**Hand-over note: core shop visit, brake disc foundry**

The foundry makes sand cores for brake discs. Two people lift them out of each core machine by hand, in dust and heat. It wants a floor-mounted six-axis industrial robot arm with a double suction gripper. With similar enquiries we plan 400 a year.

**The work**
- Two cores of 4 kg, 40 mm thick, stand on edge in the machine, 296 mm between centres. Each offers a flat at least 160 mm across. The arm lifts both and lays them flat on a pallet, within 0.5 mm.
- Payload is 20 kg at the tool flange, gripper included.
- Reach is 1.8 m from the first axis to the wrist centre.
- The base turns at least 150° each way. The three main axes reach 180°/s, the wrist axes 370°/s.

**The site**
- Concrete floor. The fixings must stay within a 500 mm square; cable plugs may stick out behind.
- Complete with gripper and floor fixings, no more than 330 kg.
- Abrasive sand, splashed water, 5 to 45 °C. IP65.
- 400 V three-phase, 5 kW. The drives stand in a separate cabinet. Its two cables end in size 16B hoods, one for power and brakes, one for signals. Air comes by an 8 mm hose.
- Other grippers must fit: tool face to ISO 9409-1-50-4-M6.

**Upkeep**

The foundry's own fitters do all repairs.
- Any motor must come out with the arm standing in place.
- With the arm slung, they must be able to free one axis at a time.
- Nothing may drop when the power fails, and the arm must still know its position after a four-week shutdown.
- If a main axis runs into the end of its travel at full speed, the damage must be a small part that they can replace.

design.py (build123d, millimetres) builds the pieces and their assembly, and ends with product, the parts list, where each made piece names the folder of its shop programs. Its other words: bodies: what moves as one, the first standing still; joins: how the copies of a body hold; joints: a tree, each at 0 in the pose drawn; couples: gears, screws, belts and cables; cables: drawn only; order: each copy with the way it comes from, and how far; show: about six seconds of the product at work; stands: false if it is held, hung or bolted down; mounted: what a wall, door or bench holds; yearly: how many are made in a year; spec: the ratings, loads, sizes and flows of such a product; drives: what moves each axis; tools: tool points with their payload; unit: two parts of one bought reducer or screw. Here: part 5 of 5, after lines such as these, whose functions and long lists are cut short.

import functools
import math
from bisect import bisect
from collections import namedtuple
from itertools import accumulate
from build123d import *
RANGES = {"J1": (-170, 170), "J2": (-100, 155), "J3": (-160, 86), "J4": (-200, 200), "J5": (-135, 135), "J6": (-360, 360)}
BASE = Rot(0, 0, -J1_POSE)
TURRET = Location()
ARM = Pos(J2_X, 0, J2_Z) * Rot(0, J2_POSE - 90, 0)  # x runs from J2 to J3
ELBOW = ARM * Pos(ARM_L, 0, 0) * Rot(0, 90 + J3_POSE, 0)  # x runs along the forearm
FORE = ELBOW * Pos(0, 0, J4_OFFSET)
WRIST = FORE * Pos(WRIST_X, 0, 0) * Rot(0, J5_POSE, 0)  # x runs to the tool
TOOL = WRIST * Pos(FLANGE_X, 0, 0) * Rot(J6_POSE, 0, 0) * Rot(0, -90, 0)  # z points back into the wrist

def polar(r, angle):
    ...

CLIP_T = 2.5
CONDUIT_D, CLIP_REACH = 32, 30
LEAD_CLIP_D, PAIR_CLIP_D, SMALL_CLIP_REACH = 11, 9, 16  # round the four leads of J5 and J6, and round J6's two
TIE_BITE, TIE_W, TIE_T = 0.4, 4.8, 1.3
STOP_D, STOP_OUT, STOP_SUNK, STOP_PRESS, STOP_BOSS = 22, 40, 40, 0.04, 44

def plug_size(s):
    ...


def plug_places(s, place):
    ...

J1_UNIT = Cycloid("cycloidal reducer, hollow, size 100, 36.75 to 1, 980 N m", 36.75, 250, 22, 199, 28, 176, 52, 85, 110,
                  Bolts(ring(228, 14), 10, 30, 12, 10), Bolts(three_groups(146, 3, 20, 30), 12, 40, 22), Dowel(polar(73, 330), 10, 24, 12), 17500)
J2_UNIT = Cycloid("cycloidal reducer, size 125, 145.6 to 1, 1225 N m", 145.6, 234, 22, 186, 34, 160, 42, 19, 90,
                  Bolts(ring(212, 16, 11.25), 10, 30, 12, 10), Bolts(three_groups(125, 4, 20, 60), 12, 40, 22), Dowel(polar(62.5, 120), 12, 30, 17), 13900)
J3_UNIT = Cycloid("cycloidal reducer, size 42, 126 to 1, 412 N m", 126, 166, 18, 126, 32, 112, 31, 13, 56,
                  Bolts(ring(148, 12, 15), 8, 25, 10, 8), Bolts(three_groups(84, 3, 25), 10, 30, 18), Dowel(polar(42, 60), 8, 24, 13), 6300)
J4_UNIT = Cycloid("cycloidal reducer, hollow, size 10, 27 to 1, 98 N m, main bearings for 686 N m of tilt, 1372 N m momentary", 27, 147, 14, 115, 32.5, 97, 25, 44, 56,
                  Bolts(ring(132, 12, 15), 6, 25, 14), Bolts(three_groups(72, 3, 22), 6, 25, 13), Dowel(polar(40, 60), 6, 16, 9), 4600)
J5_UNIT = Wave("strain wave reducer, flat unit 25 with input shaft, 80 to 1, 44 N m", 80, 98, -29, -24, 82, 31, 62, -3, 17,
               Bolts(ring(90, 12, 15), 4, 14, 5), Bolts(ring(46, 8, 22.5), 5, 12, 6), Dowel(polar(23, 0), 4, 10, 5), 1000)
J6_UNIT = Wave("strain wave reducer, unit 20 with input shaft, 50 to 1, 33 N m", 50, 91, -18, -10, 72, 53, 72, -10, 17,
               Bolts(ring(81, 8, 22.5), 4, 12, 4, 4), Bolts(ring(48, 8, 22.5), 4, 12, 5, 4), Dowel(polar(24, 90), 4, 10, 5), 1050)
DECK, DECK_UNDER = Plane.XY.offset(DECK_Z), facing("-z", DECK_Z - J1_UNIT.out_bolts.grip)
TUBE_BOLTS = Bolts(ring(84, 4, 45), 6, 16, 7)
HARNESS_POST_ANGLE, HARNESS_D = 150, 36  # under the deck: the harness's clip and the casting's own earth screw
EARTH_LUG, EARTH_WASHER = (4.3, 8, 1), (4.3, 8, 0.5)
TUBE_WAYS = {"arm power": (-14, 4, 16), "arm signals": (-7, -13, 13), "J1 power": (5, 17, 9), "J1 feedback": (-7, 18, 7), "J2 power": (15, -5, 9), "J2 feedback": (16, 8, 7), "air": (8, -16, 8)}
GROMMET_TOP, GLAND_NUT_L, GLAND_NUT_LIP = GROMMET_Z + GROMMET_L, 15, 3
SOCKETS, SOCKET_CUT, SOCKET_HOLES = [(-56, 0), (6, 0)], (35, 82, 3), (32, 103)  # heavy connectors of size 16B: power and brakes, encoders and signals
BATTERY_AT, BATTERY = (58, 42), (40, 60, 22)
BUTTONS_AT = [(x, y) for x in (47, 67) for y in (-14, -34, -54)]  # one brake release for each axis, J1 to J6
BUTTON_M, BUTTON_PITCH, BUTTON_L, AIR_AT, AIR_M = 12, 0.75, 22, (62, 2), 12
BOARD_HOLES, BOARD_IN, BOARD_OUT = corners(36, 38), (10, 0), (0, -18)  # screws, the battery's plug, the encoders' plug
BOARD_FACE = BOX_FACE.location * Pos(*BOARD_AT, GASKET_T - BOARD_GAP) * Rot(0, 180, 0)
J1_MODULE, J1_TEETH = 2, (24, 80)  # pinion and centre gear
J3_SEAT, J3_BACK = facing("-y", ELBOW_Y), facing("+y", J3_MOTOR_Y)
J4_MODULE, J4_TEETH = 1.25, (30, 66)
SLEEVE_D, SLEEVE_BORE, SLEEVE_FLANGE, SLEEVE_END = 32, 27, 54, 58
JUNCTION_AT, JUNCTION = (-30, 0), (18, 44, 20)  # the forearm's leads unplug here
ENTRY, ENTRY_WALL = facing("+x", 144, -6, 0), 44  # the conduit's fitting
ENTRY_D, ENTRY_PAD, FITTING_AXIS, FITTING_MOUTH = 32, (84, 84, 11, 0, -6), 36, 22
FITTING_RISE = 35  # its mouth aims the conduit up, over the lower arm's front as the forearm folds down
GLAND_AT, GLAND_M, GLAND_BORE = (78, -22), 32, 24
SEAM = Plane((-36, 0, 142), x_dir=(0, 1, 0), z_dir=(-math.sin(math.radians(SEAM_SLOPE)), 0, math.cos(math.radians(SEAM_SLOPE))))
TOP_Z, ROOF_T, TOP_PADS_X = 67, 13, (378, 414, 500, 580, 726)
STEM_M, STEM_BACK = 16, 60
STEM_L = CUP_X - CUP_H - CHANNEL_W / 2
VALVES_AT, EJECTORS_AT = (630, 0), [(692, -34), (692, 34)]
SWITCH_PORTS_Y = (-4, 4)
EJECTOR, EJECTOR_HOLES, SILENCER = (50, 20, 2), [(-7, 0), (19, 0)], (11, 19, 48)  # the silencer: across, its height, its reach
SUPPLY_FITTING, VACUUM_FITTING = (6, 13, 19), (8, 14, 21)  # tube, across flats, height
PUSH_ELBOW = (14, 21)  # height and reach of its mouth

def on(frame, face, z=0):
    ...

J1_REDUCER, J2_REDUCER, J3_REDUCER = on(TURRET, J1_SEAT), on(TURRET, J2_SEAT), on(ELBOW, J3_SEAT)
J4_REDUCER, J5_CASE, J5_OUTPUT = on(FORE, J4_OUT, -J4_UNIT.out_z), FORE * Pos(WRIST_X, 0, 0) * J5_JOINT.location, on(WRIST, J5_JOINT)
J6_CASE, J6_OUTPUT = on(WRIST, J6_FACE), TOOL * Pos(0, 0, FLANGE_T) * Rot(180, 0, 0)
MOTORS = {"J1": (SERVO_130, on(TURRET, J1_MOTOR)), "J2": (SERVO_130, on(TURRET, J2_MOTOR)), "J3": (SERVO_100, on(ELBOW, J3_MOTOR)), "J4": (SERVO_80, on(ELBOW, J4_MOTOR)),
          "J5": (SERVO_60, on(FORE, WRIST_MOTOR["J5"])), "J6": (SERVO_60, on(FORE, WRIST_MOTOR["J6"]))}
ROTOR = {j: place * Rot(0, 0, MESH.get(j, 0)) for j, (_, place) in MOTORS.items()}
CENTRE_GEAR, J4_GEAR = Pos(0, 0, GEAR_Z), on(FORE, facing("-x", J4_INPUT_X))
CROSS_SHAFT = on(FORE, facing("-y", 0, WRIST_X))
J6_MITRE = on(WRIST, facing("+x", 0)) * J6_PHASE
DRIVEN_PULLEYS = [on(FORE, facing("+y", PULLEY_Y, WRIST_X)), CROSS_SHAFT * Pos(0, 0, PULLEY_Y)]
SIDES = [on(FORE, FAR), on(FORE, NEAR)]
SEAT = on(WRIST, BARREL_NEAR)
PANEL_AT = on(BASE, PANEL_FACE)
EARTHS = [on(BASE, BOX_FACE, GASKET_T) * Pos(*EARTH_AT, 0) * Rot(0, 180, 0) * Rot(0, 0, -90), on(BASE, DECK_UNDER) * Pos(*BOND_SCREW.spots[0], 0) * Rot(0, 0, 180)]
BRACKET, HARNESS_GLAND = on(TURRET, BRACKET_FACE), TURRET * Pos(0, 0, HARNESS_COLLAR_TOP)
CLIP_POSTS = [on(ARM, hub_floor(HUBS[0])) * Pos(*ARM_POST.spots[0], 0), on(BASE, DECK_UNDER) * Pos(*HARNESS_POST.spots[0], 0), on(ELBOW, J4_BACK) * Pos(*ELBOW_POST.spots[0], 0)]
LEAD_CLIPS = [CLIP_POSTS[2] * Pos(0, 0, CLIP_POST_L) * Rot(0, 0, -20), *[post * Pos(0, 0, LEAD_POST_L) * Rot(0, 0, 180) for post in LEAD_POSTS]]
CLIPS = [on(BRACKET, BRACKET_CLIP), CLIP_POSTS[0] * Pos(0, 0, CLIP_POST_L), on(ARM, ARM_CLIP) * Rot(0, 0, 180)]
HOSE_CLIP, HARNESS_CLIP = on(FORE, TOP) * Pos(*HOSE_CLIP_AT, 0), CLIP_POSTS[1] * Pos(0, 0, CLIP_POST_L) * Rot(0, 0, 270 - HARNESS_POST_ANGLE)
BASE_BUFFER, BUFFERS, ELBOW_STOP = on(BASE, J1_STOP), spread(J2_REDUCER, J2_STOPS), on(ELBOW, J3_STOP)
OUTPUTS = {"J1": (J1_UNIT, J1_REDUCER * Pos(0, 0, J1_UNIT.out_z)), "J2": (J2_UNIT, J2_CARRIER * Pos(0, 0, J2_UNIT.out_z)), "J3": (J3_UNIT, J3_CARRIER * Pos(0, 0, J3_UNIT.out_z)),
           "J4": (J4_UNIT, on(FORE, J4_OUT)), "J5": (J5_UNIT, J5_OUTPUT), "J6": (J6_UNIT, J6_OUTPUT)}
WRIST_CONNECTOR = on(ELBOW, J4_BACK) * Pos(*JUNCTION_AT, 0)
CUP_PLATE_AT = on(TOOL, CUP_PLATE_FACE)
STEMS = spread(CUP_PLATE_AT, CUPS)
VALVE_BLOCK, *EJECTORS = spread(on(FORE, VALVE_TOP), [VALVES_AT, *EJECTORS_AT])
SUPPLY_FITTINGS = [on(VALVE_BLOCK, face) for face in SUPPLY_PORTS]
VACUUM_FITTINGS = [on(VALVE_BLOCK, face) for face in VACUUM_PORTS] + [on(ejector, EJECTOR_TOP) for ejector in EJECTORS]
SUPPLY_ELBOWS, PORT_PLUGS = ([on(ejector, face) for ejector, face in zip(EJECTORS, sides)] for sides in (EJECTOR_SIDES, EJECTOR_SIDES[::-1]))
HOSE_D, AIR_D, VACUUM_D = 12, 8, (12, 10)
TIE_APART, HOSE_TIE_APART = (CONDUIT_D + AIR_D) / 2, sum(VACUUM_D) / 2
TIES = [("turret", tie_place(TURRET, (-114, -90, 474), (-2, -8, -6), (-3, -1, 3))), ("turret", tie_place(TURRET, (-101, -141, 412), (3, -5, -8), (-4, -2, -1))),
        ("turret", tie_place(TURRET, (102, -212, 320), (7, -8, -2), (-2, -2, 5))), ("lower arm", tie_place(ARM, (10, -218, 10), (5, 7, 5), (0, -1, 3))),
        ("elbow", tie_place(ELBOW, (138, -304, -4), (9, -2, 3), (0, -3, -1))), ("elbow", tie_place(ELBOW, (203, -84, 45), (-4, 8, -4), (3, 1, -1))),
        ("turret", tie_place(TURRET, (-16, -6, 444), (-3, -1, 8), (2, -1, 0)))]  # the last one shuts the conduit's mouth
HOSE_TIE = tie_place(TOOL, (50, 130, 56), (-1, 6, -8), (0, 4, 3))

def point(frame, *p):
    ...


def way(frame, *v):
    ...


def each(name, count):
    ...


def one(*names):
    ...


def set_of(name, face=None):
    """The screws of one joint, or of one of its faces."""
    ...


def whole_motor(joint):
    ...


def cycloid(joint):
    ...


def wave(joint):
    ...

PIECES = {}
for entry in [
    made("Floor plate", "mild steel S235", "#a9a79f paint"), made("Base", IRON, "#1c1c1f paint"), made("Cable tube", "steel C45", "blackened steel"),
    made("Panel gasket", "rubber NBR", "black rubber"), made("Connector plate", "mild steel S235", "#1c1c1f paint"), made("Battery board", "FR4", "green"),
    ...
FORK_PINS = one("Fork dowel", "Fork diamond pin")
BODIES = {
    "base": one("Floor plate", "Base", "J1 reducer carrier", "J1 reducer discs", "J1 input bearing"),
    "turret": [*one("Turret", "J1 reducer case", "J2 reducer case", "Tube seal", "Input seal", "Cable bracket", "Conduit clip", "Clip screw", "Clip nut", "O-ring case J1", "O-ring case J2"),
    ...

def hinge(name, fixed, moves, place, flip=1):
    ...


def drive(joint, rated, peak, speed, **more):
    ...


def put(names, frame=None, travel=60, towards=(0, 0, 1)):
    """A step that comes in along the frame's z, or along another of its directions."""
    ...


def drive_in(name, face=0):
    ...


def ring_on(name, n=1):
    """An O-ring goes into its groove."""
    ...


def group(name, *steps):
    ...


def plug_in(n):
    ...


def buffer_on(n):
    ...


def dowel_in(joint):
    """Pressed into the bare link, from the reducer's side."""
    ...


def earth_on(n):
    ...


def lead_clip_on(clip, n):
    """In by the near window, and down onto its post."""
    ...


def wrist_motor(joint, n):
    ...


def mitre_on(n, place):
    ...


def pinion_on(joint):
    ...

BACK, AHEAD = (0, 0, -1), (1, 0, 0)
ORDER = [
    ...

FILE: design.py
    group("foot", put("Base-1"), dowel_in("J1"), put("Stop pin-3", BASE_BUFFER, STOP_SUNK + 10), put("Base buffer-1", BASE_BUFFER, STOP_OUT + 10), put("@turret", TURRET, 80), drive_in("Carrier screw J1"),
          group("tube", put("Cable tube-1"), put("Tube liner-1", TURRET, 180), put("O-ring tube-1", TURRET, 180)), put("@tube", TURRET, 360, BACK), drive_in("Tube screw"),
          *earth_on(2), put("Short clip post-2", CLIP_POSTS[1], 180), put("Harness clip-1", HARNESS_CLIP, 120), drive_in("Clip screw", 4),
          group("gland", put(one("Harness gland", "Tube grommet", "Gland nut")), ring_on("O-ring gland")), put("@gland", TURRET, 30),
          put("Panel gasket-1", PANEL_AT, 20), put("@connector plate", PANEL_AT, 80), drive_in("Connector plate screw"),
          put("Bottom gasket-1", TURRET, 20, BACK), put("Bottom cover-1", TURRET, 20, BACK), drive_in("Bottom cover screw")),
    put("Floor plate-1"), put(each("Anchor", 4), TURRET), put(each("Foot dowel", 2), TURRET), put("@foot", TURRET), put(each("Foot washer", 4), TURRET, 20), put(each("Foot bolt", 4), TURRET), plug_in(1),
    group("J1 motor", put(whole_motor("J1")), ring_on("O-ring motor 130", 1), *pinion_on("J1")), put("@J1 motor", TURRET, 320), drive_in("Motor screw J1"), plug_in(2),
    group("bracket", put("Cable bracket-1"), put("Conduit clip-1", CLIPS[0], 20), drive_in("Clip screw", 0), put("Clip nut-1", CLIPS[0], 15, BACK)), put("@bracket", BRACKET, 80), drive_in("Bracket screw"),
    group("J2 reducer", put(cycloid("J2")), ring_on("O-ring case J2"), ring_on("O-ring carrier J2")), put("@J2 reducer", J2_REDUCER, 240), drive_in("Case screw J2"),
    plug_in(3), put("Input seal-1", J2_REDUCER, 40, BACK), group("J2 motor", put(whole_motor("J2")), ring_on("O-ring motor 130", 2)), put("@J2 motor", J2_REDUCER, 200, BACK), drive_in("Motor screw J2"),
    put("Screw seal J2-1", ROTOR["J2"], 80), drive_in("Input screw J2"), *buffer_on(1), *buffer_on(2),
    group("lower arm", put("Lower arm-1"), dowel_in("J2"), dowel_in("J3")),
    put("@lower arm", J2_REDUCER, 150), put(each("Carrier plate J2", 3), J2_REDUCER, 150), drive_in("Carrier screw J2"), plug_in(4), put("Short clip post-1", CLIP_POSTS[0], 100), put("Conduit clip-2", CLIPS[1], 100), drive_in("Clip screw", 1),
    group("J3 reducer", put(cycloid("J3")), ring_on("O-ring case J3"), ring_on("O-ring carrier J3")), group("J3 motor", put(whole_motor("J3")), ring_on("O-ring motor 100")),
    group("J4 reducer", put(cycloid("J4") + each("J4 input bearing", 2)), put("J4 gear-1", J4_GEAR, 20), drive_in("Gear screw J4"), ring_on("O-ring case J4"), ring_on("O-ring output J4")),
    group("J4 motor", put(whole_motor("J4")), ring_on("O-ring motor 80"), *pinion_on("J4")),
    group("elbow", put("Elbow-1"), put("@J3 reducer", J3_REDUCER, 140), drive_in("Case screw J3"), put("Input seal-2", J3_REDUCER, 100, BACK), put("Cable gland-1", J3_REDUCER, 100, BACK), put("@J3 motor", J3_REDUCER, 160, BACK),
          drive_in("Motor screw J3"), put("Screw seal J3-1", ROTOR["J3"], 80), drive_in("Input screw J3"), put("@J4 reducer", J4_REDUCER, 100), drive_in("Case screw J4"), put("Sleeve seal-1", J4_REDUCER, 180, BACK),
          put("Wrist connector-1", J4_REDUCER, 180, BACK), drive_in("Wrist connector screw"), put("Short clip post-3", CLIP_POSTS[2], 120), put("Lead clip-1", LEAD_CLIPS[0], 80), drive_in("Clip screw", 5),
          put("@J4 motor", J4_REDUCER, 220, BACK), drive_in("Motor screw J4"), put("Conduit fitting-1", J4_REDUCER, 60), drive_in("Fitting screw"),
          put("Elbow cover-1", on(ELBOW, SEAM), 80), drive_in("Elbow cover screw"), put("Elbow stop pin-1", ELBOW_STOP, 80), drive_in("Stop screw"), put("Elbow buffer-1", ELBOW_STOP, 70), plug_in(6), plug_in(7), plug_in(8)),
    put("@elbow", J3_REDUCER, 100, BACK), put(each("Carrier plate J3", 3), J3_REDUCER, 120), drive_in("Carrier screw J3"), plug_in(5), put("Conduit clip-3", CLIPS[2], 100), drive_in("Clip screw", 2),
    group("neck", put("Neck-1"), dowel_in("J4"), put(FORK_PINS, J4_REDUCER, 20)), put("@neck", J4_REDUCER, 30), put(set_of("Neck screw"), J4_REDUCER, 120), put("O-ring sleeve-1", J4_REDUCER, 110),
    group("sleeve", put("Cable sleeve-1"), put("Sleeve liner-1", J4_REDUCER, 130)), put("@sleeve", J4_REDUCER, 220), put(set_of("Sleeve screw"), J4_REDUCER, 110),
    put("Fork-1", J4_REDUCER, 30), drive_in("Fork screw", 0), drive_in("Fork screw", 1), *lead_clip_on("Lead clip-2", 1), *lead_clip_on("Pair clip-1", 2),
    group("wrist body", put("Wrist body-1"), dowel_in("J5"), plug_in(9), plug_in(10)), put("@wrist body", WRIST, 140, AHEAD),
    group("J5 reducer", put(wave("J5"))), put("@J5 reducer", SIDES[0], 60), drive_in("Case screw J5"), put(set_of("Wrist screw"), J5_OUTPUT, 110),
    group("J6 reducer", put(wave("J6")), *mitre_on(2, J6_MITRE)), put("@J6 reducer", J6_CASE, 100), drive_in("Case screw J6"),
    put("Wrist seal-1", SEAT, 30), put(one("Wrist bearing outer ring", "Wrist bearing inner ring"), SEAT, 30), put("Snap ring-1", SEAT, 20),
    group("first shaft bearing", put("Cross shaft-1"), put(one("Shaft bearing outer ring", "Shaft bearing inner ring"), SEAT, 60)),
    group("cross shaft", put("Bearing seat-1"), put("Shaft seal-1", SEAT, 30), put("@first shaft bearing", SEAT, 70, BACK), put("Bearing spacer-1", SEAT, 50), put("Wave washer-1", SEAT, 40),
          put(["Shaft bearing outer ring-2", "Shaft bearing inner ring-2"], SEAT, 40), *mitre_on(1, CROSS_SHAFT), put("Shaft spacer-1", SEAT, 30), put("Pulley key-1", CROSS_SHAFT, 50, AHEAD)),
    put("@cross shaft", SEAT, 80), drive_in("Bearing seat screw"), *wrist_motor("J5", 1), *wrist_motor("J6", 2),
    *[step for n in (0, 1) for cover in ("Rear cover", "Belt cover") for step in (put(f"{cover}-{n + 1}", SIDES[n], 40), drive_in(f"{cover} screw", n))],
    group("tool flange", put("Tool flange-1"), dowel_in("J6")),
    put("@tool flange", J6_OUTPUT, 20), drive_in("Flange screw"), put("Tool dowel-1", J6_OUTPUT, 20), put("Gripper post-1", J6_OUTPUT, 20), put(set_of("Tool screw"), J6_OUTPUT, 90),
    group("gripper", put("Gripper channel-1"), put("Cup plate-1", CUP_PLATE_AT, 20), drive_in("Cup plate screw"), put(each("Cup plate nut", 2), CUP_PLATE_AT, 20, BACK),
          put(each("Cup stem", 2), CUP_PLATE_AT, 80), put(each("Stem nut", 2), CUP_PLATE_AT, 65, BACK), put(each("Suction cup", 2), CUP_PLATE_AT, 20)),
    put(each("Post dowel", 2), J6_OUTPUT, 20), put("@gripper", J6_OUTPUT, 200), drive_in("Channel screw"),

    *[group(f"ejector {n}", put(f"Ejector-{n}"), put(f"Supply elbow-{n}", SUPPLY_ELBOWS[n - 1], 20), put(f"Port plug-{n}", PORT_PLUGS[n - 1], 20)) for n in (1, 2)],
    put("Valve plate-1", FORE, 20), drive_in("Valve plate screw"), put(one("Valve block", "Vacuum switch", "Hose clip"), FORE, 30), put("@ejector 1", FORE, 80), put("@ejector 2", FORE, 80),
    drive_in("Valve screw"), drive_in("Ejector screw"), drive_in("Switch screw"), drive_in("Blanking screw"), drive_in("Clip screw", 3), put(each("Supply fitting", 2) + each("Vacuum fitting", 4), FORE),
    put([*each("Cable tie", len(TIES)), "Hose tie-1"]) | {"in_place": "tied"},
]


def route(body, frame, *spots):
    return [(body, (frame * Pos(*p)).position, None) for p in spots]


def through(body, place, at, heading):
    """A point that a cable passes in a set direction."""
    return [(body, (place * Pos(*at)).position, Vector(way(place, *heading)))]


def headed(*runs):
    """A point without a set direction takes the tangent of the arc through its neighbours."""
    stops, listed = [stop for run in runs for stop in run], []
    for k, (body, at, heading) in enumerate(stops):
        before, after = at - stops[max(k - 1, 0)][1], stops[min(k + 1, len(stops) - 1)][1] - at
        if heading is None:
            heading = before * after.length ** 2 + after * before.length ** 2 if before.length and after.length else before + after
        listed.append((body, at, heading.normalized()))
    return listed


def cable(d, finish, *runs):
    return {"d": d, "finish": finish, "through": [[body, [round(v, 2) for v in at], [round(v, 4) for v in heading]] for body, at, heading in headed(*runs)]}


def beside(bundle, across, u, v):
    """A lead that keeps its place in a bundle."""
    across, lead = Vector(across), []
    for body, at, heading in reversed(bundle):
        across = (across - heading * across.dot(heading)).normalized()
        lead.insert(0, (body, at + across * u + heading.cross(across) * v, heading))
    return lead


def into_plug(body, joint, n):
    s, place = MOTORS[joint]
    return through(body, plug_places(s, place)[n], (plug_size(s) / 2, 1.2 * plug_size(s), 0), (0, -1, 0))


def at_insert(n, x, y, heading=BACK):
    return through("base", PANEL_AT, (SOCKETS[n][0] + x, y, -16), heading)


def from_hood(n):
    return through("base", PANEL_AT, (SOCKETS[n][0], 0, 84), UP)


def from_lug(n):
    return through("base", EARTHS[n], (16, 0, EARTH_WASHER[2] + 2.5), AHEAD)


def in_grommet(name):
    x, y, _ = TUBE_WAYS[name]
    return [stop for z in (0, GROMMET_TOP + GLAND_NUT_LIP) for stop in through("turret", HARNESS_GLAND, (x, y, z), UP)]


def coiled(u, v):
    """From the harness's clip round the base's room and up the tube: 800 mm lie free for J1's turn."""
    return beside(J1_COIL, AHEAD, u, v)


def conduit_mouth(y=0):
    return through(*TIES[6], (0, y, -TIE_W), UP)


def in_clip(body, n):
    return through(body, CLIPS[n], (0, CLIP_REACH, CONDUIT_D / 2 + CLIP_T), (-1 if n == 2 else 1, 0, 0))


def in_tie(n, x=0):
    return through(*TIES[n], (x, 0, 0), UP)


def into_fitting():
    return [stop for x in (-FITTING_MOUTH, 0) for stop in through("elbow", on(ELBOW, ENTRY) * Rot(0, 0, -FITTING_RISE), (x, 0, FITTING_AXIS), AHEAD)]


def in_lead_clip(n, d, aside=0):
    ends = (8, -8) if n else (-8, 8)
    return [stop for x in ends for stop in through("forearm" if n else "elbow", LEAD_CLIPS[n], (x, SMALL_CLIP_REACH, d / 2 + CLIP_T + aside), (ends[1], 0, 0))]


def at_port(place, height, heading):
    return through("forearm", place, (0, 0, height), heading)


def arch(start, end):
    """A half circle between two mouths that look the same way."""
    (body, first, heading), last = start[0], end[0][1]
    half = (first - last) / 2
    return [*start, *[(body, last + half * (1 + along) + heading * (half.length * up), None) for along, up in (polar(1, a) for a in (45, 90, 135))], *end]


def from_fitting(u, v):
    return through("elbow", on(ELBOW, ENTRY), CONDUIT_END, BACK) + through("elbow", on(ELBOW, ENTRY), (u, v, 16 - ENTRY_WALL), BACK)


def through_gland(u, v):
    return [stop for z in (-11, 26) for stop in through("elbow", on(ELBOW, J3_BACK), (GLAND_AT[0] + u, GLAND_AT[1] + v, z), UP)]


def through_j4(u, v):
    """From the wrist connector to the elbow's clip, then in a loop and down the sleeve to the forearm's clip."""
    return beside(J4_LOOP, way(FORE, 0, 1, 0), u, v)


def into_cup(n):
    return through("tool", STEMS[n], (0, 0, -STEM_BACK), UP)


def sleeve_mouth():
    return through("elbow", ELBOW, (216, -44, 18), (1, 4, -3))


CONDUIT_END, HOSES_MEET = (0, 0, FITTING_AXIS), (250, -2, -158)
UP, POWER, SIGNAL, EARTH, SHEATH, HOSE, CLEAR = (0, 0, 1), "black rubber", "dark green plastic", "#8fb71e plastic", "#7d8085 plastic", "#202022 plastic", "#e6e3d8 plastic"
J1_COIL = headed(through("base", HARNESS_CLIP, (0, CLIP_REACH, HARNESS_D / 2 + CLIP_T), (-1, 0, 0)),
                 route("base", BASE, *[(*polar(r, angle), z) for r, angle, z in ((122, 87, 92), (130, 36, 63), (125, -9, 53), (91, -44, 59), (52, -72, 83), (24, -97, 114))]),
                 through("base", TURRET, DECK_UNDER.origin - (0, 0, TUBE_BOLTS.grip), UP))
J4_LOOP = headed(through("elbow", WRIST_CONNECTOR, (0, -11, JUNCTION[2]), UP), route("elbow", ELBOW, (18, -32, 157)), in_lead_clip(0, LEAD_CLIP_D),
                 route("elbow", ELBOW, (-17, 35, 190), (-70, 21, 156), (-48, -13, 125), (-1, -11, 121)),
                 through("elbow", FORE, (SLEEVE_END, 0, 0), AHEAD), *(through("forearm", FORE, (x, 0, 0), AHEAD) for x in (180, 275)), in_lead_clip(1, LEAD_CLIP_D))
# Supply, all from the controller's cabinet, where its fuses are, through the two heavy connectors (40 A contacts for J1 and J2, 16 A for the rest):
#   motors: six drivers on a 560 V DC link from 3 x 400 V; J1, J2 7 A rated, 21 A peak (1.5 mm2); J3 3.6 A, 11 A peak (0.75 mm2); J4 1.6 A, J5, J6 1.1 A, 5 A peak (0.5 mm2); each with its earth core
#   earth: from the power connector's earth contact to a screw in the connector plate and to another in the base, each on bare metal with a toothed washer
#   brakes: 24 V 4 A from the controller's six brake outputs, two cores in each motor's power lead. Each runs over the changeover contact of its own button on the connector plate,
#     which takes that one brake off its output and puts it on the cabinet's 24 V 1 A service feed; a key switch there turns the feed on once the arm is slung
#   encoders: 5 V 1 A from the drivers' feedback inputs, a screened lead to each; 3.6 V from the battery box through the battery board keeps their counts
#   valves and vacuum switch: 24 V 0.5 A, four outputs (suck and blow off) and two inputs of the controller, through the conduit and the elbow's gland, then in the sleeve with the air hose
#   stop: the buttons on cabinet and pendant and the fence's door switch open the drivers' contactor and drop the brakes; none is on the arm
# The harness is made up with its plugs and laid in: the glands' inserts and the fitting are split, and the leads of J5 and J6 part at the wrist connector
CABLES = [
    # the controller's two cables, coiled round the base, and the air supply
    cable(28, SHEATH, from_hood(0), route("base", TURRET, (-412, 70, 100), (-426, -70, 72), (-345, -200, 50), (-215, -272, 62), (-55, -262, 74), (110, -182, 80), (228, -10, 84), (275, 200, 92),
                                          (244, 340, 95), (135, 407, 94), (32, 336, 70), (72, 230, 46), (197, 251, 25), (215, 370, 16), (110, 460, 14), (-120, 480, 14))),
    cable(22, SHEATH, from_hood(1), route("base", TURRET, (-385, 37, 108), (-402, -66, 86), (-329, -181, 68), (-210, -250, 80), (-58, -240, 90), (95, -165, 97), (208, -2, 101), (257, 198, 112),
                                          (230, 325, 115), (138, 384, 114), (55, 328, 89), (84, 248, 66), (187, 267, 37), (192, 363, 17), (102, 432, 12), (-120, 452, 11))),
    cable(AIR_D, HOSE, through("base", PANEL_AT, (*AIR_AT, 20), UP), route("base", TURRET, (-290, -32, 110), (-280, -84, 98), (-205, -150, 76), (-60, -216, 74), (86, -152, 82), (196, 2, 86), (240, 200, 104),
                                                                           (226, 300, 132), (246, 368, 116), (296, 400, 48), (420, 388, 4))),
    # in the base: battery, board, release buttons and earth
    cable(3, POWER, through("base", PANEL_AT, (*BATTERY_AT, 0), BACK), route("base", BASE, (-212, -44, 150), (-208, -18, 156), (-190, -2, 156), (-166, -12, 150), (-172, -36, 146)),
          through("base", BASE * BOARD_FACE, (*BOARD_IN, 7), BACK)),
    cable(4, SIGNAL, through("base", BASE * BOARD_FACE, (*BOARD_OUT, 7), UP), route("base", BASE, (-174, -40, 127), (-170, -26, 132), (-187, -13, 141)), at_insert(1, 12, 32, UP)),
    *(cable(3, POWER, through("base", PANEL_AT, (*spot, -BUTTON_L), BACK), route("base", PANEL_AT, (spot[0] - 22, spot[1] * 0.7 - 14, -52 - 3 * k), (-30 - 3 * k, -32 - 2 * k, -48 - 3 * k)),
            at_insert(0, 4 - 3.5 * k, -28, UP)) for k, spot in enumerate(BUTTONS_AT)),
    cable(4, EARTH, from_lug(0), route("base", BASE, (-209, -21, 58), (-192, 3, 54), (-188, 33, 66)), at_insert(0, 11, -35, UP)),
    cable(4, EARTH, from_lug(1), route("base", BASE, (-98, 5, 172), (-134, 22, 162), (-170, 50, 152)), at_insert(0, -4, 35, UP)),
    # the cores of J3 to J6 on their way to the conduit
    cable(16, POWER, at_insert(0, 4, -8), through("base", BASE, (-158, 36, 103), (3, -2, 0)), through("base", BASE, (-131, 27.5, 103), AHEAD), coiled(-9.5, 2), in_grommet("arm power"), conduit_mouth(6.5)),
    cable(13, SIGNAL, at_insert(1, 0, 0), route("base", BASE, (-148, 13, 121)), coiled(-2.5, -11), in_grommet("arm signals"), conduit_mouth(-8)),
    # J1 and J2: power with brake, then feedback
    cable(9, POWER, at_insert(0, -6, 12), route("base", BASE, (-167, 42, 131), (-121, 21, 129)), coiled(5, 11), in_grommet("J1 power"), route("turret", TURRET, (-12, 19, 444), (-54, 33, 458)), into_plug("turret", "J1", 0)),
    cable(7, SIGNAL, at_insert(1, -6, -12), route("base", BASE, (-138, 3, 102)), coiled(-3, 13.5), in_grommet("J1 feedback"), route("turret", TURRET, (-17, 30, 459), (-49, 28, 507)), into_plug("turret", "J1", 1)),
    cable(9, POWER, at_insert(0, 6, 24), route("base", BASE, (-175, 43, 144), (-143, 28, 141)), coiled(4, 1), in_grommet("J2 power"), route("turret", TURRET, (34, 23, 450), (65, 70, 454), (92, 117, 439)),
          into_plug("turret", "J2", 0)),
    cable(7, SIGNAL, at_insert(1, 0, 22), route("base", BASE, (-137, 1, 143)), coiled(13, 4), in_grommet("J2 feedback"), route("turret", TURRET, (48, 42, 446), (77, 101, 436), (91, 167, 428)), into_plug("turret", "J2", 1)),
    # the conduit, a soft sleeve round loose leads, which bend on their own diameters: round the turret, in a loop that stands out along J2's axis into the lower arm's window, and out again to the elbow
    # in a bow that lasts J3's whole range, and stays 10 mm off the lower arm when the forearm folds down to its stop
    cable(CONDUIT_D, SHEATH, conduit_mouth(), route("turret", TURRET, (-72, -36, 495)), in_tie(0), in_tie(1), route("turret", TURRET, (-56, -172, 354)), in_clip("turret", 0),
          in_tie(2), route("turret", TURRET, (188, -346, 398), (202, -320, 484)), in_tie(3), in_clip("lower arm", 1),
          route("lower arm", ARM, (200, -205, 22), (420, -222, 14), (570, -204, 0)), in_clip("lower arm", 2),
          route("lower arm", ARM, (735, -228, -33), (751, -267, -68)), in_tie(4), route("elbow", ELBOW, (248, -264, 73), (238, -142, 73)), in_tie(5), into_fitting()),
    # J3 through the gland, J4 inside the elbow, J5 and J6 by the wrist connector through the forearm
    cable(7, POWER, from_fitting(-5, 8), through_gland(-1, -5), through("elbow", ELBOW, (63, 98, 48), (-1, 3, 0)), into_plug("elbow", "J3", 0)),
    cable(6, SIGNAL, from_fitting(-4, 1), through_gland(-4, 4), route("elbow", ELBOW, (80, 106, 38), (69, 155, 65)), into_plug("elbow", "J3", 1)),
    cable(6, POWER, from_fitting(9, -3), route("elbow", ELBOW, (60, -2, 12), (22, 8, 64)), into_plug("elbow", "J4", 0)),
    cable(5, SIGNAL, from_fitting(5, -9), route("elbow", ELBOW, (54, -9, 13), (2, 1, 55)), into_plug("elbow", "J4", 1)),
    *(cable(d, finish, from_fitting(y - 4, -7), route("elbow", ELBOW, (48, y - 28, 15), (-2, y - 32, 69)), through("elbow", WRIST_CONNECTOR, (y, 11, JUNCTION[2]), BACK)) for d, finish, y in ((8, POWER, -4), (6, SIGNAL, 3))),
    cable(5, POWER, through_j4(0, 3), route("forearm", FORE, (480, 0, 42)), into_plug("forearm", "J5", 0)),
    cable(4, SIGNAL, through_j4(-3.5, 0), route("forearm", FORE, (480, -26, 39)), into_plug("forearm", "J5", 1)),
    cable(5, POWER, through_j4(0, -3), route("forearm", FORE, (470, 1, -12), (530, 1, -38)), in_lead_clip(2, PAIR_CLIP_D, 2), route("forearm", FORE, (617, 1, -32)), into_plug("forearm", "J6", 0)),
    cable(4, SIGNAL, through_j4(3.5, 0), route("forearm", FORE, (470, 6, -10), (530, 6, -38)), in_lead_clip(2, PAIR_CLIP_D, -2.5), route("forearm", FORE, (621, 21, -39)), into_plug("forearm", "J6", 1)),
    # the air hose is tied to the conduit; it joins the valves' lead in a sleeve that hangs round the forearm for J4's turn; its slack bows out on the far side
    cable(5, POWER, from_fitting(1, 8), through_gland(5, 2), route("elbow", ELBOW, (113, 86, 12), (174, 65, 6), (222, 20, -7)), route("elbow", FORE, HOSES_MEET)),
    cable(AIR_D, HOSE, through("base", PANEL_AT, (*AIR_AT, -18), BACK), route("base", BASE, (-154, -43, 129), (-118, 3, 148)), coiled(10, -7), in_grommet("air"),
          in_tie(6, TIE_APART), route("turret", TURRET, (-26, -28, 494), (-76, -42, 516)), in_tie(0, TIE_APART), in_tie(1, TIE_APART), route("turret", TURRET, (-62, -196, 352), (14, -206, 348)),
          in_tie(2, TIE_APART), route("turret", TURRET, (168, -346, 406), (182, -326, 482)), in_tie(3, TIE_APART),
          route("lower arm", ARM, (80, -214, 60), (200, -212, 48), (420, -226, 38), (600, -222, 24), (690, -240, 22), (756, -280, 26), (764, -310, -50)),
          in_tie(4, TIE_APART), route("elbow", ELBOW, (264, -276, 72), (257, -138, 66)), in_tie(5, TIE_APART), sleeve_mouth()),
    cable(HOSE_D, HOSE, sleeve_mouth(), route("elbow", FORE, HOSES_MEET), route("forearm", FORE, (312, 39, -190), (372, 135, -167), (394, 204, -72), (352, 162, 41), (324, 55, 86)),
          through("forearm", HOSE_CLIP, (0, SMALL_CLIP_REACH, HOSE_D / 2 + CLIP_T), AHEAD), route("forearm", FORE, (446, 8, 82), (500, 34, 88), (547, 19, 83)), through("forearm", FORE, (VALVES_AT[0] - 33, 0, 80), AHEAD)),
    cable(4, POWER, route("forearm", FORE, (446, 8, 82), (470, 3, 83)), through("forearm", FORE, (TOP_PADS_X[2] - 11, 0, 82), AHEAD)),
    *(cable(3, POWER, route("forearm", FORE, (500, 34, 88), (540, 12 + y / 2, z - 6)), through("forearm", FORE, (VALVES_AT[0] - 57, y, z), AHEAD)) for y in (-15, 15) for z in (100, 114)),
    # switched air from each valve to its ejector, vacuum back through the valve's non-return and filter, and from there to its channel of the switch and to its cup
    *(cable(SUPPLY_FITTING[0], HOSE, arch(at_port(fitting, SUPPLY_FITTING[2], UP), through("forearm", elbow, (PUSH_ELBOW[1], 0, PUSH_ELBOW[0]), (-1, 0, 0))))
      for fitting, elbow in zip(SUPPLY_FITTINGS, SUPPLY_ELBOWS)),
    cable(VACUUM_FITTING[0], HOSE, arch(at_port(VACUUM_FITTINGS[0], VACUUM_FITTING[2], UP), at_port(VACUUM_FITTINGS[2], VACUUM_FITTING[2], BACK))),
    cable(VACUUM_FITTING[0], HOSE, at_port(VACUUM_FITTINGS[1], VACUUM_FITTING[2], UP), route("forearm", FORE, (618, 34, 155), (636, 30, 200), (678, 30, 211), (706, 32, 182)), at_port(VACUUM_FITTINGS[3], VACUUM_FITTING[2], BACK)),
    cable(5, CLEAR, through("forearm", EJECTORS[0], (SILENCER[2], 0, SILENCER[1]), AHEAD), route("forearm", FORE, (800, -30, 98), (856, -22, 115))),  # exhaust
    *(cable(4, CLEAR, through("forearm", FORE, (TOP_PADS_X[2], y, TOP_Z + 72), UP), route("forearm", FORE, (525, y, 178), (565, 1.5 * y, 178), (596, 3 * y, 150)), through("forearm", FORE, (606, 3.75 * y, 123), BACK))
      for y in SWITCH_PORTS_Y),
    cable(VACUUM_D[0], HOSE, through("forearm", FORE, (662, -15, 138), AHEAD), route("forearm", FORE, (773, -10, 147), (860, 5, 112), (925, 32, 44)), through("tool", HOSE_TIE, (0, 0, 0), UP),
          route("tool", TOOL, (38, 170, 8), (-27, 174, -28), (-42, 122, -37)), into_cup(0)),
    cable(VACUUM_D[1], HOSE, through("forearm", FORE, (662, 15, 138), AHEAD), route("forearm", FORE, (790, 40, 146), (897, 80, 134)), route("tool", TOOL, (55, 122, 160)), through("tool", HOSE_TIE, (HOSE_TIE_APART, 0, 0), UP),
          route("tool", TOOL, (30, 226, 0), (-12, 294, -25), (-32, 360, -32)), into_cup(1)),
]


product = {
    "name": "Six-axis industrial robot arm, 20 kg, 1.8 m, with a double suction gripper",
    "yearly": 400,
    "pieces": PIECES,
    "bodies": BODIES,
    "joins": [*[[f"Foot dowel-{n}", "Floor plate-1", "press"] for n in (1, 2)], *[[pin, "Neck-1", "press"] for pin in FORK_PINS], ["Tool dowel-1", "Tool flange-1", "press"],
              *[[f"Post dowel-{n}", "Gripper post-1", "press"] for n in (1, 2)],
              *[[f"{j} dowel-1", link, "press"] for j, link in zip(OUTPUTS, one("Base", "Lower arm", "Lower arm", "Neck", "Wrist body", "Tool flange"))],
              *[[f"Stop pin-{n}", link, "press"] for n, link in enumerate(one("Turret", "Turret", "Base"), 1)],
              *[[buffer, f"Stop pin-{n}", "press"] for n, buffer in enumerate([*each("Stop buffer", 2), "Base buffer-1"], 1)], ["Elbow buffer-1", "Elbow stop pin-1", "press"],
              ["Tube liner-1", "Cable tube-1", "press"], ["Harness collar-1", "Turret-1", "press"], ["Sleeve liner-1", "Cable sleeve-1", "press"], ["J1 V-ring-1", "J1 reducer case-1", "press"], ["Tube seal-1", "Turret-1", "press"],
              ["Input seal-1", "Turret-1", "press"], ["Input seal-2", "Elbow-1", "press"], ["Sleeve seal-1", "Elbow-1", "press"], ["Shaft seal-1", "Bearing seat-1", "press"],
              ["Gear bearing inner ring-1", "Centre gear-1", "press"], ["Wrist seal-1", "Fork-1", "press"], ["Wrist bearing outer ring-1", "Fork-1", "press"],
              *[[f"Shaft bearing inner ring-{n}", "Cross shaft-1", "press"] for n in (1, 2)]],
    # The ranges are the bare robot's. With this gripper the controller narrows J5 and J6, for the hoses and so that the cup plate clears the forearm
    "joints": [
        hinge("J1", "base", "turret", J1_REDUCER, -1), hinge("J2", "turret", "lower arm", J2_REDUCER, -1), hinge("J3", "lower arm", "elbow", J3_REDUCER, -1),
        hinge("J4", "elbow", "forearm", J4_REDUCER), hinge("J5", "forearm", "wrist", CROSS_SHAFT, -1), hinge("J6", "wrist", "tool", J6_CASE),
        hinge("J1 input", "turret", "J1 input", CENTRE_GEAR), hinge("J1 rotor", "turret", "J1 rotor", ROTOR["J1"], -1), hinge("J2 rotor", "turret", "J2 rotor", ROTOR["J2"], -1),
        hinge("J3 rotor", "elbow", "J3 rotor", ROTOR["J3"], -1), hinge("J4 input", "elbow", "J4 input", J4_GEAR, -1), hinge("J4 rotor", "elbow", "J4 rotor", ROTOR["J4"]),
        hinge("J5 input", "forearm", "J5 input", DRIVEN_PULLEYS[0]), hinge("J5 rotor", "forearm", "J5 rotor", ROTOR["J5"]), hinge("J6 input", "wrist", "J6 input", J6_MITRE * Pos(0, 0, 60)),
        hinge("cross shaft", "wrist", "cross shaft", SEAT), hinge("J6 rotor", "forearm", "J6 rotor", ROTOR["J6"]),
    ],
    "couples": [
        {"follows": "J1 input", "drive": "J1", "ratio": J1_UNIT.ratio, "between": one("J1 reducer input", "J1 reducer carrier"), "unit": True},
        {"follows": "J1 rotor", "drive": "J1 input", "ratio": -J1_TEETH[1] / J1_TEETH[0], "between": one("J1 pinion", "Centre gear")},
        {"follows": "J2 rotor", "drive": "J2", "ratio": J2_UNIT.ratio, "between": one("J2 reducer input", "J2 reducer carrier"), "unit": True},
        {"follows": "J3 rotor", "drive": "J3", "ratio": -J3_UNIT.ratio, "between": one("J3 reducer input", "J3 reducer carrier"), "unit": True},
        {"follows": "J4 input", "drive": "J4", "ratio": -J4_UNIT.ratio, "between": one("J4 reducer input", "J4 reducer carrier"), "unit": True},
        {"follows": "J4 rotor", "drive": "J4 input", "ratio": -J4_TEETH[1] / J4_TEETH[0], "between": one("J4 pinion", "J4 gear")},
        {"follows": "J5 input", "drive": "J5", "ratio": -J5_UNIT.ratio, "between": one("J5 reducer input", "J5 reducer output"), "unit": True},
        {"follows": "J5 rotor", "drive": "J5 input", "between": one("Motor pulley", "Driven pulley"), "belt": "J5 belt-1"},
        {"follows": "J6 input", "drive": "J6", "ratio": -J6_UNIT.ratio, "between": one("J6 reducer input", "J6 reducer output"), "unit": True},
        {"follows": "cross shaft", "drive": "J6 input", "ratio": -1, "between": each("Mitre gear", 2)},
        {"follows": "J6 rotor", "drive": "cross shaft", "between": ["Motor pulley-2", "Driven pulley-2"], "belt": "J6 belt-1"},
    ],
    # Rated: the motor's torque through its gearing (0.85 cycloidal, 0.7 strain wave), or the reducer's rating if that is less
    "drives": [drive("J1", 980, 2450, 206), drive("J2", 1175, 3060, 206), drive("J3", 412, 1029, 238), drive("J4", 96, 245, 480), drive("J5", 44, 96, 412), drive("J6", 33, 73, 705, **{"with": "J5"})],
    # J4's main bearings allow 686 N m of tilt in work and 1372 in an emergency stop. With the rated load they carry 290 at rest, and 54, 49 and 26 more for each rad/s2 of J1, J2 and J3.
    # The payload is rated at the flange. This gripper's cups stand far off J6's axis, and take a core of 4 kg each
    "tools": [{"on": "Tool flange-1", "at": point(TOOL, 0, 0, 0), "payload_kg": 20}],
    "cables": CABLES,
    "order": ORDER,
    "show": [{"move": {"J2": 38, "J3": -22, "J5": -16, "J1": -11}, "seconds": 1.2}, {"move": {"J2": 5, "J3": 0, "J5": -5}, "seconds": 0.9},
             {"move": {"J1": -100, "J2": 45, "J3": -5, "J4": 0, "J5": -130, "J6": 180}, "seconds": 1.6}, {"move": {"J4": 180, "J6": 11, "J2": 66, "J3": -8, "J5": -148}, "seconds": 1.3},
             {"move": {joint: 0 for joint in RANGES}, "seconds": 1.6}],
    "stands": False,
    "mounted": ["Floor plate-1", *each("Anchor", 4)],
    "spec": {"grams": 296000, "volts": 400, "watts": 5000, "ip": 65, "mates": [["Tool flange-1", "PCD 50"]],
             "flows": [{"of": "air", "bar": 0.8, "in": point(stem, 0, 0, STEM_L + 10), "out": point(stem, 0, 0, 2 - STEM_BACK), "bore": 5} for stem in STEMS]},
}
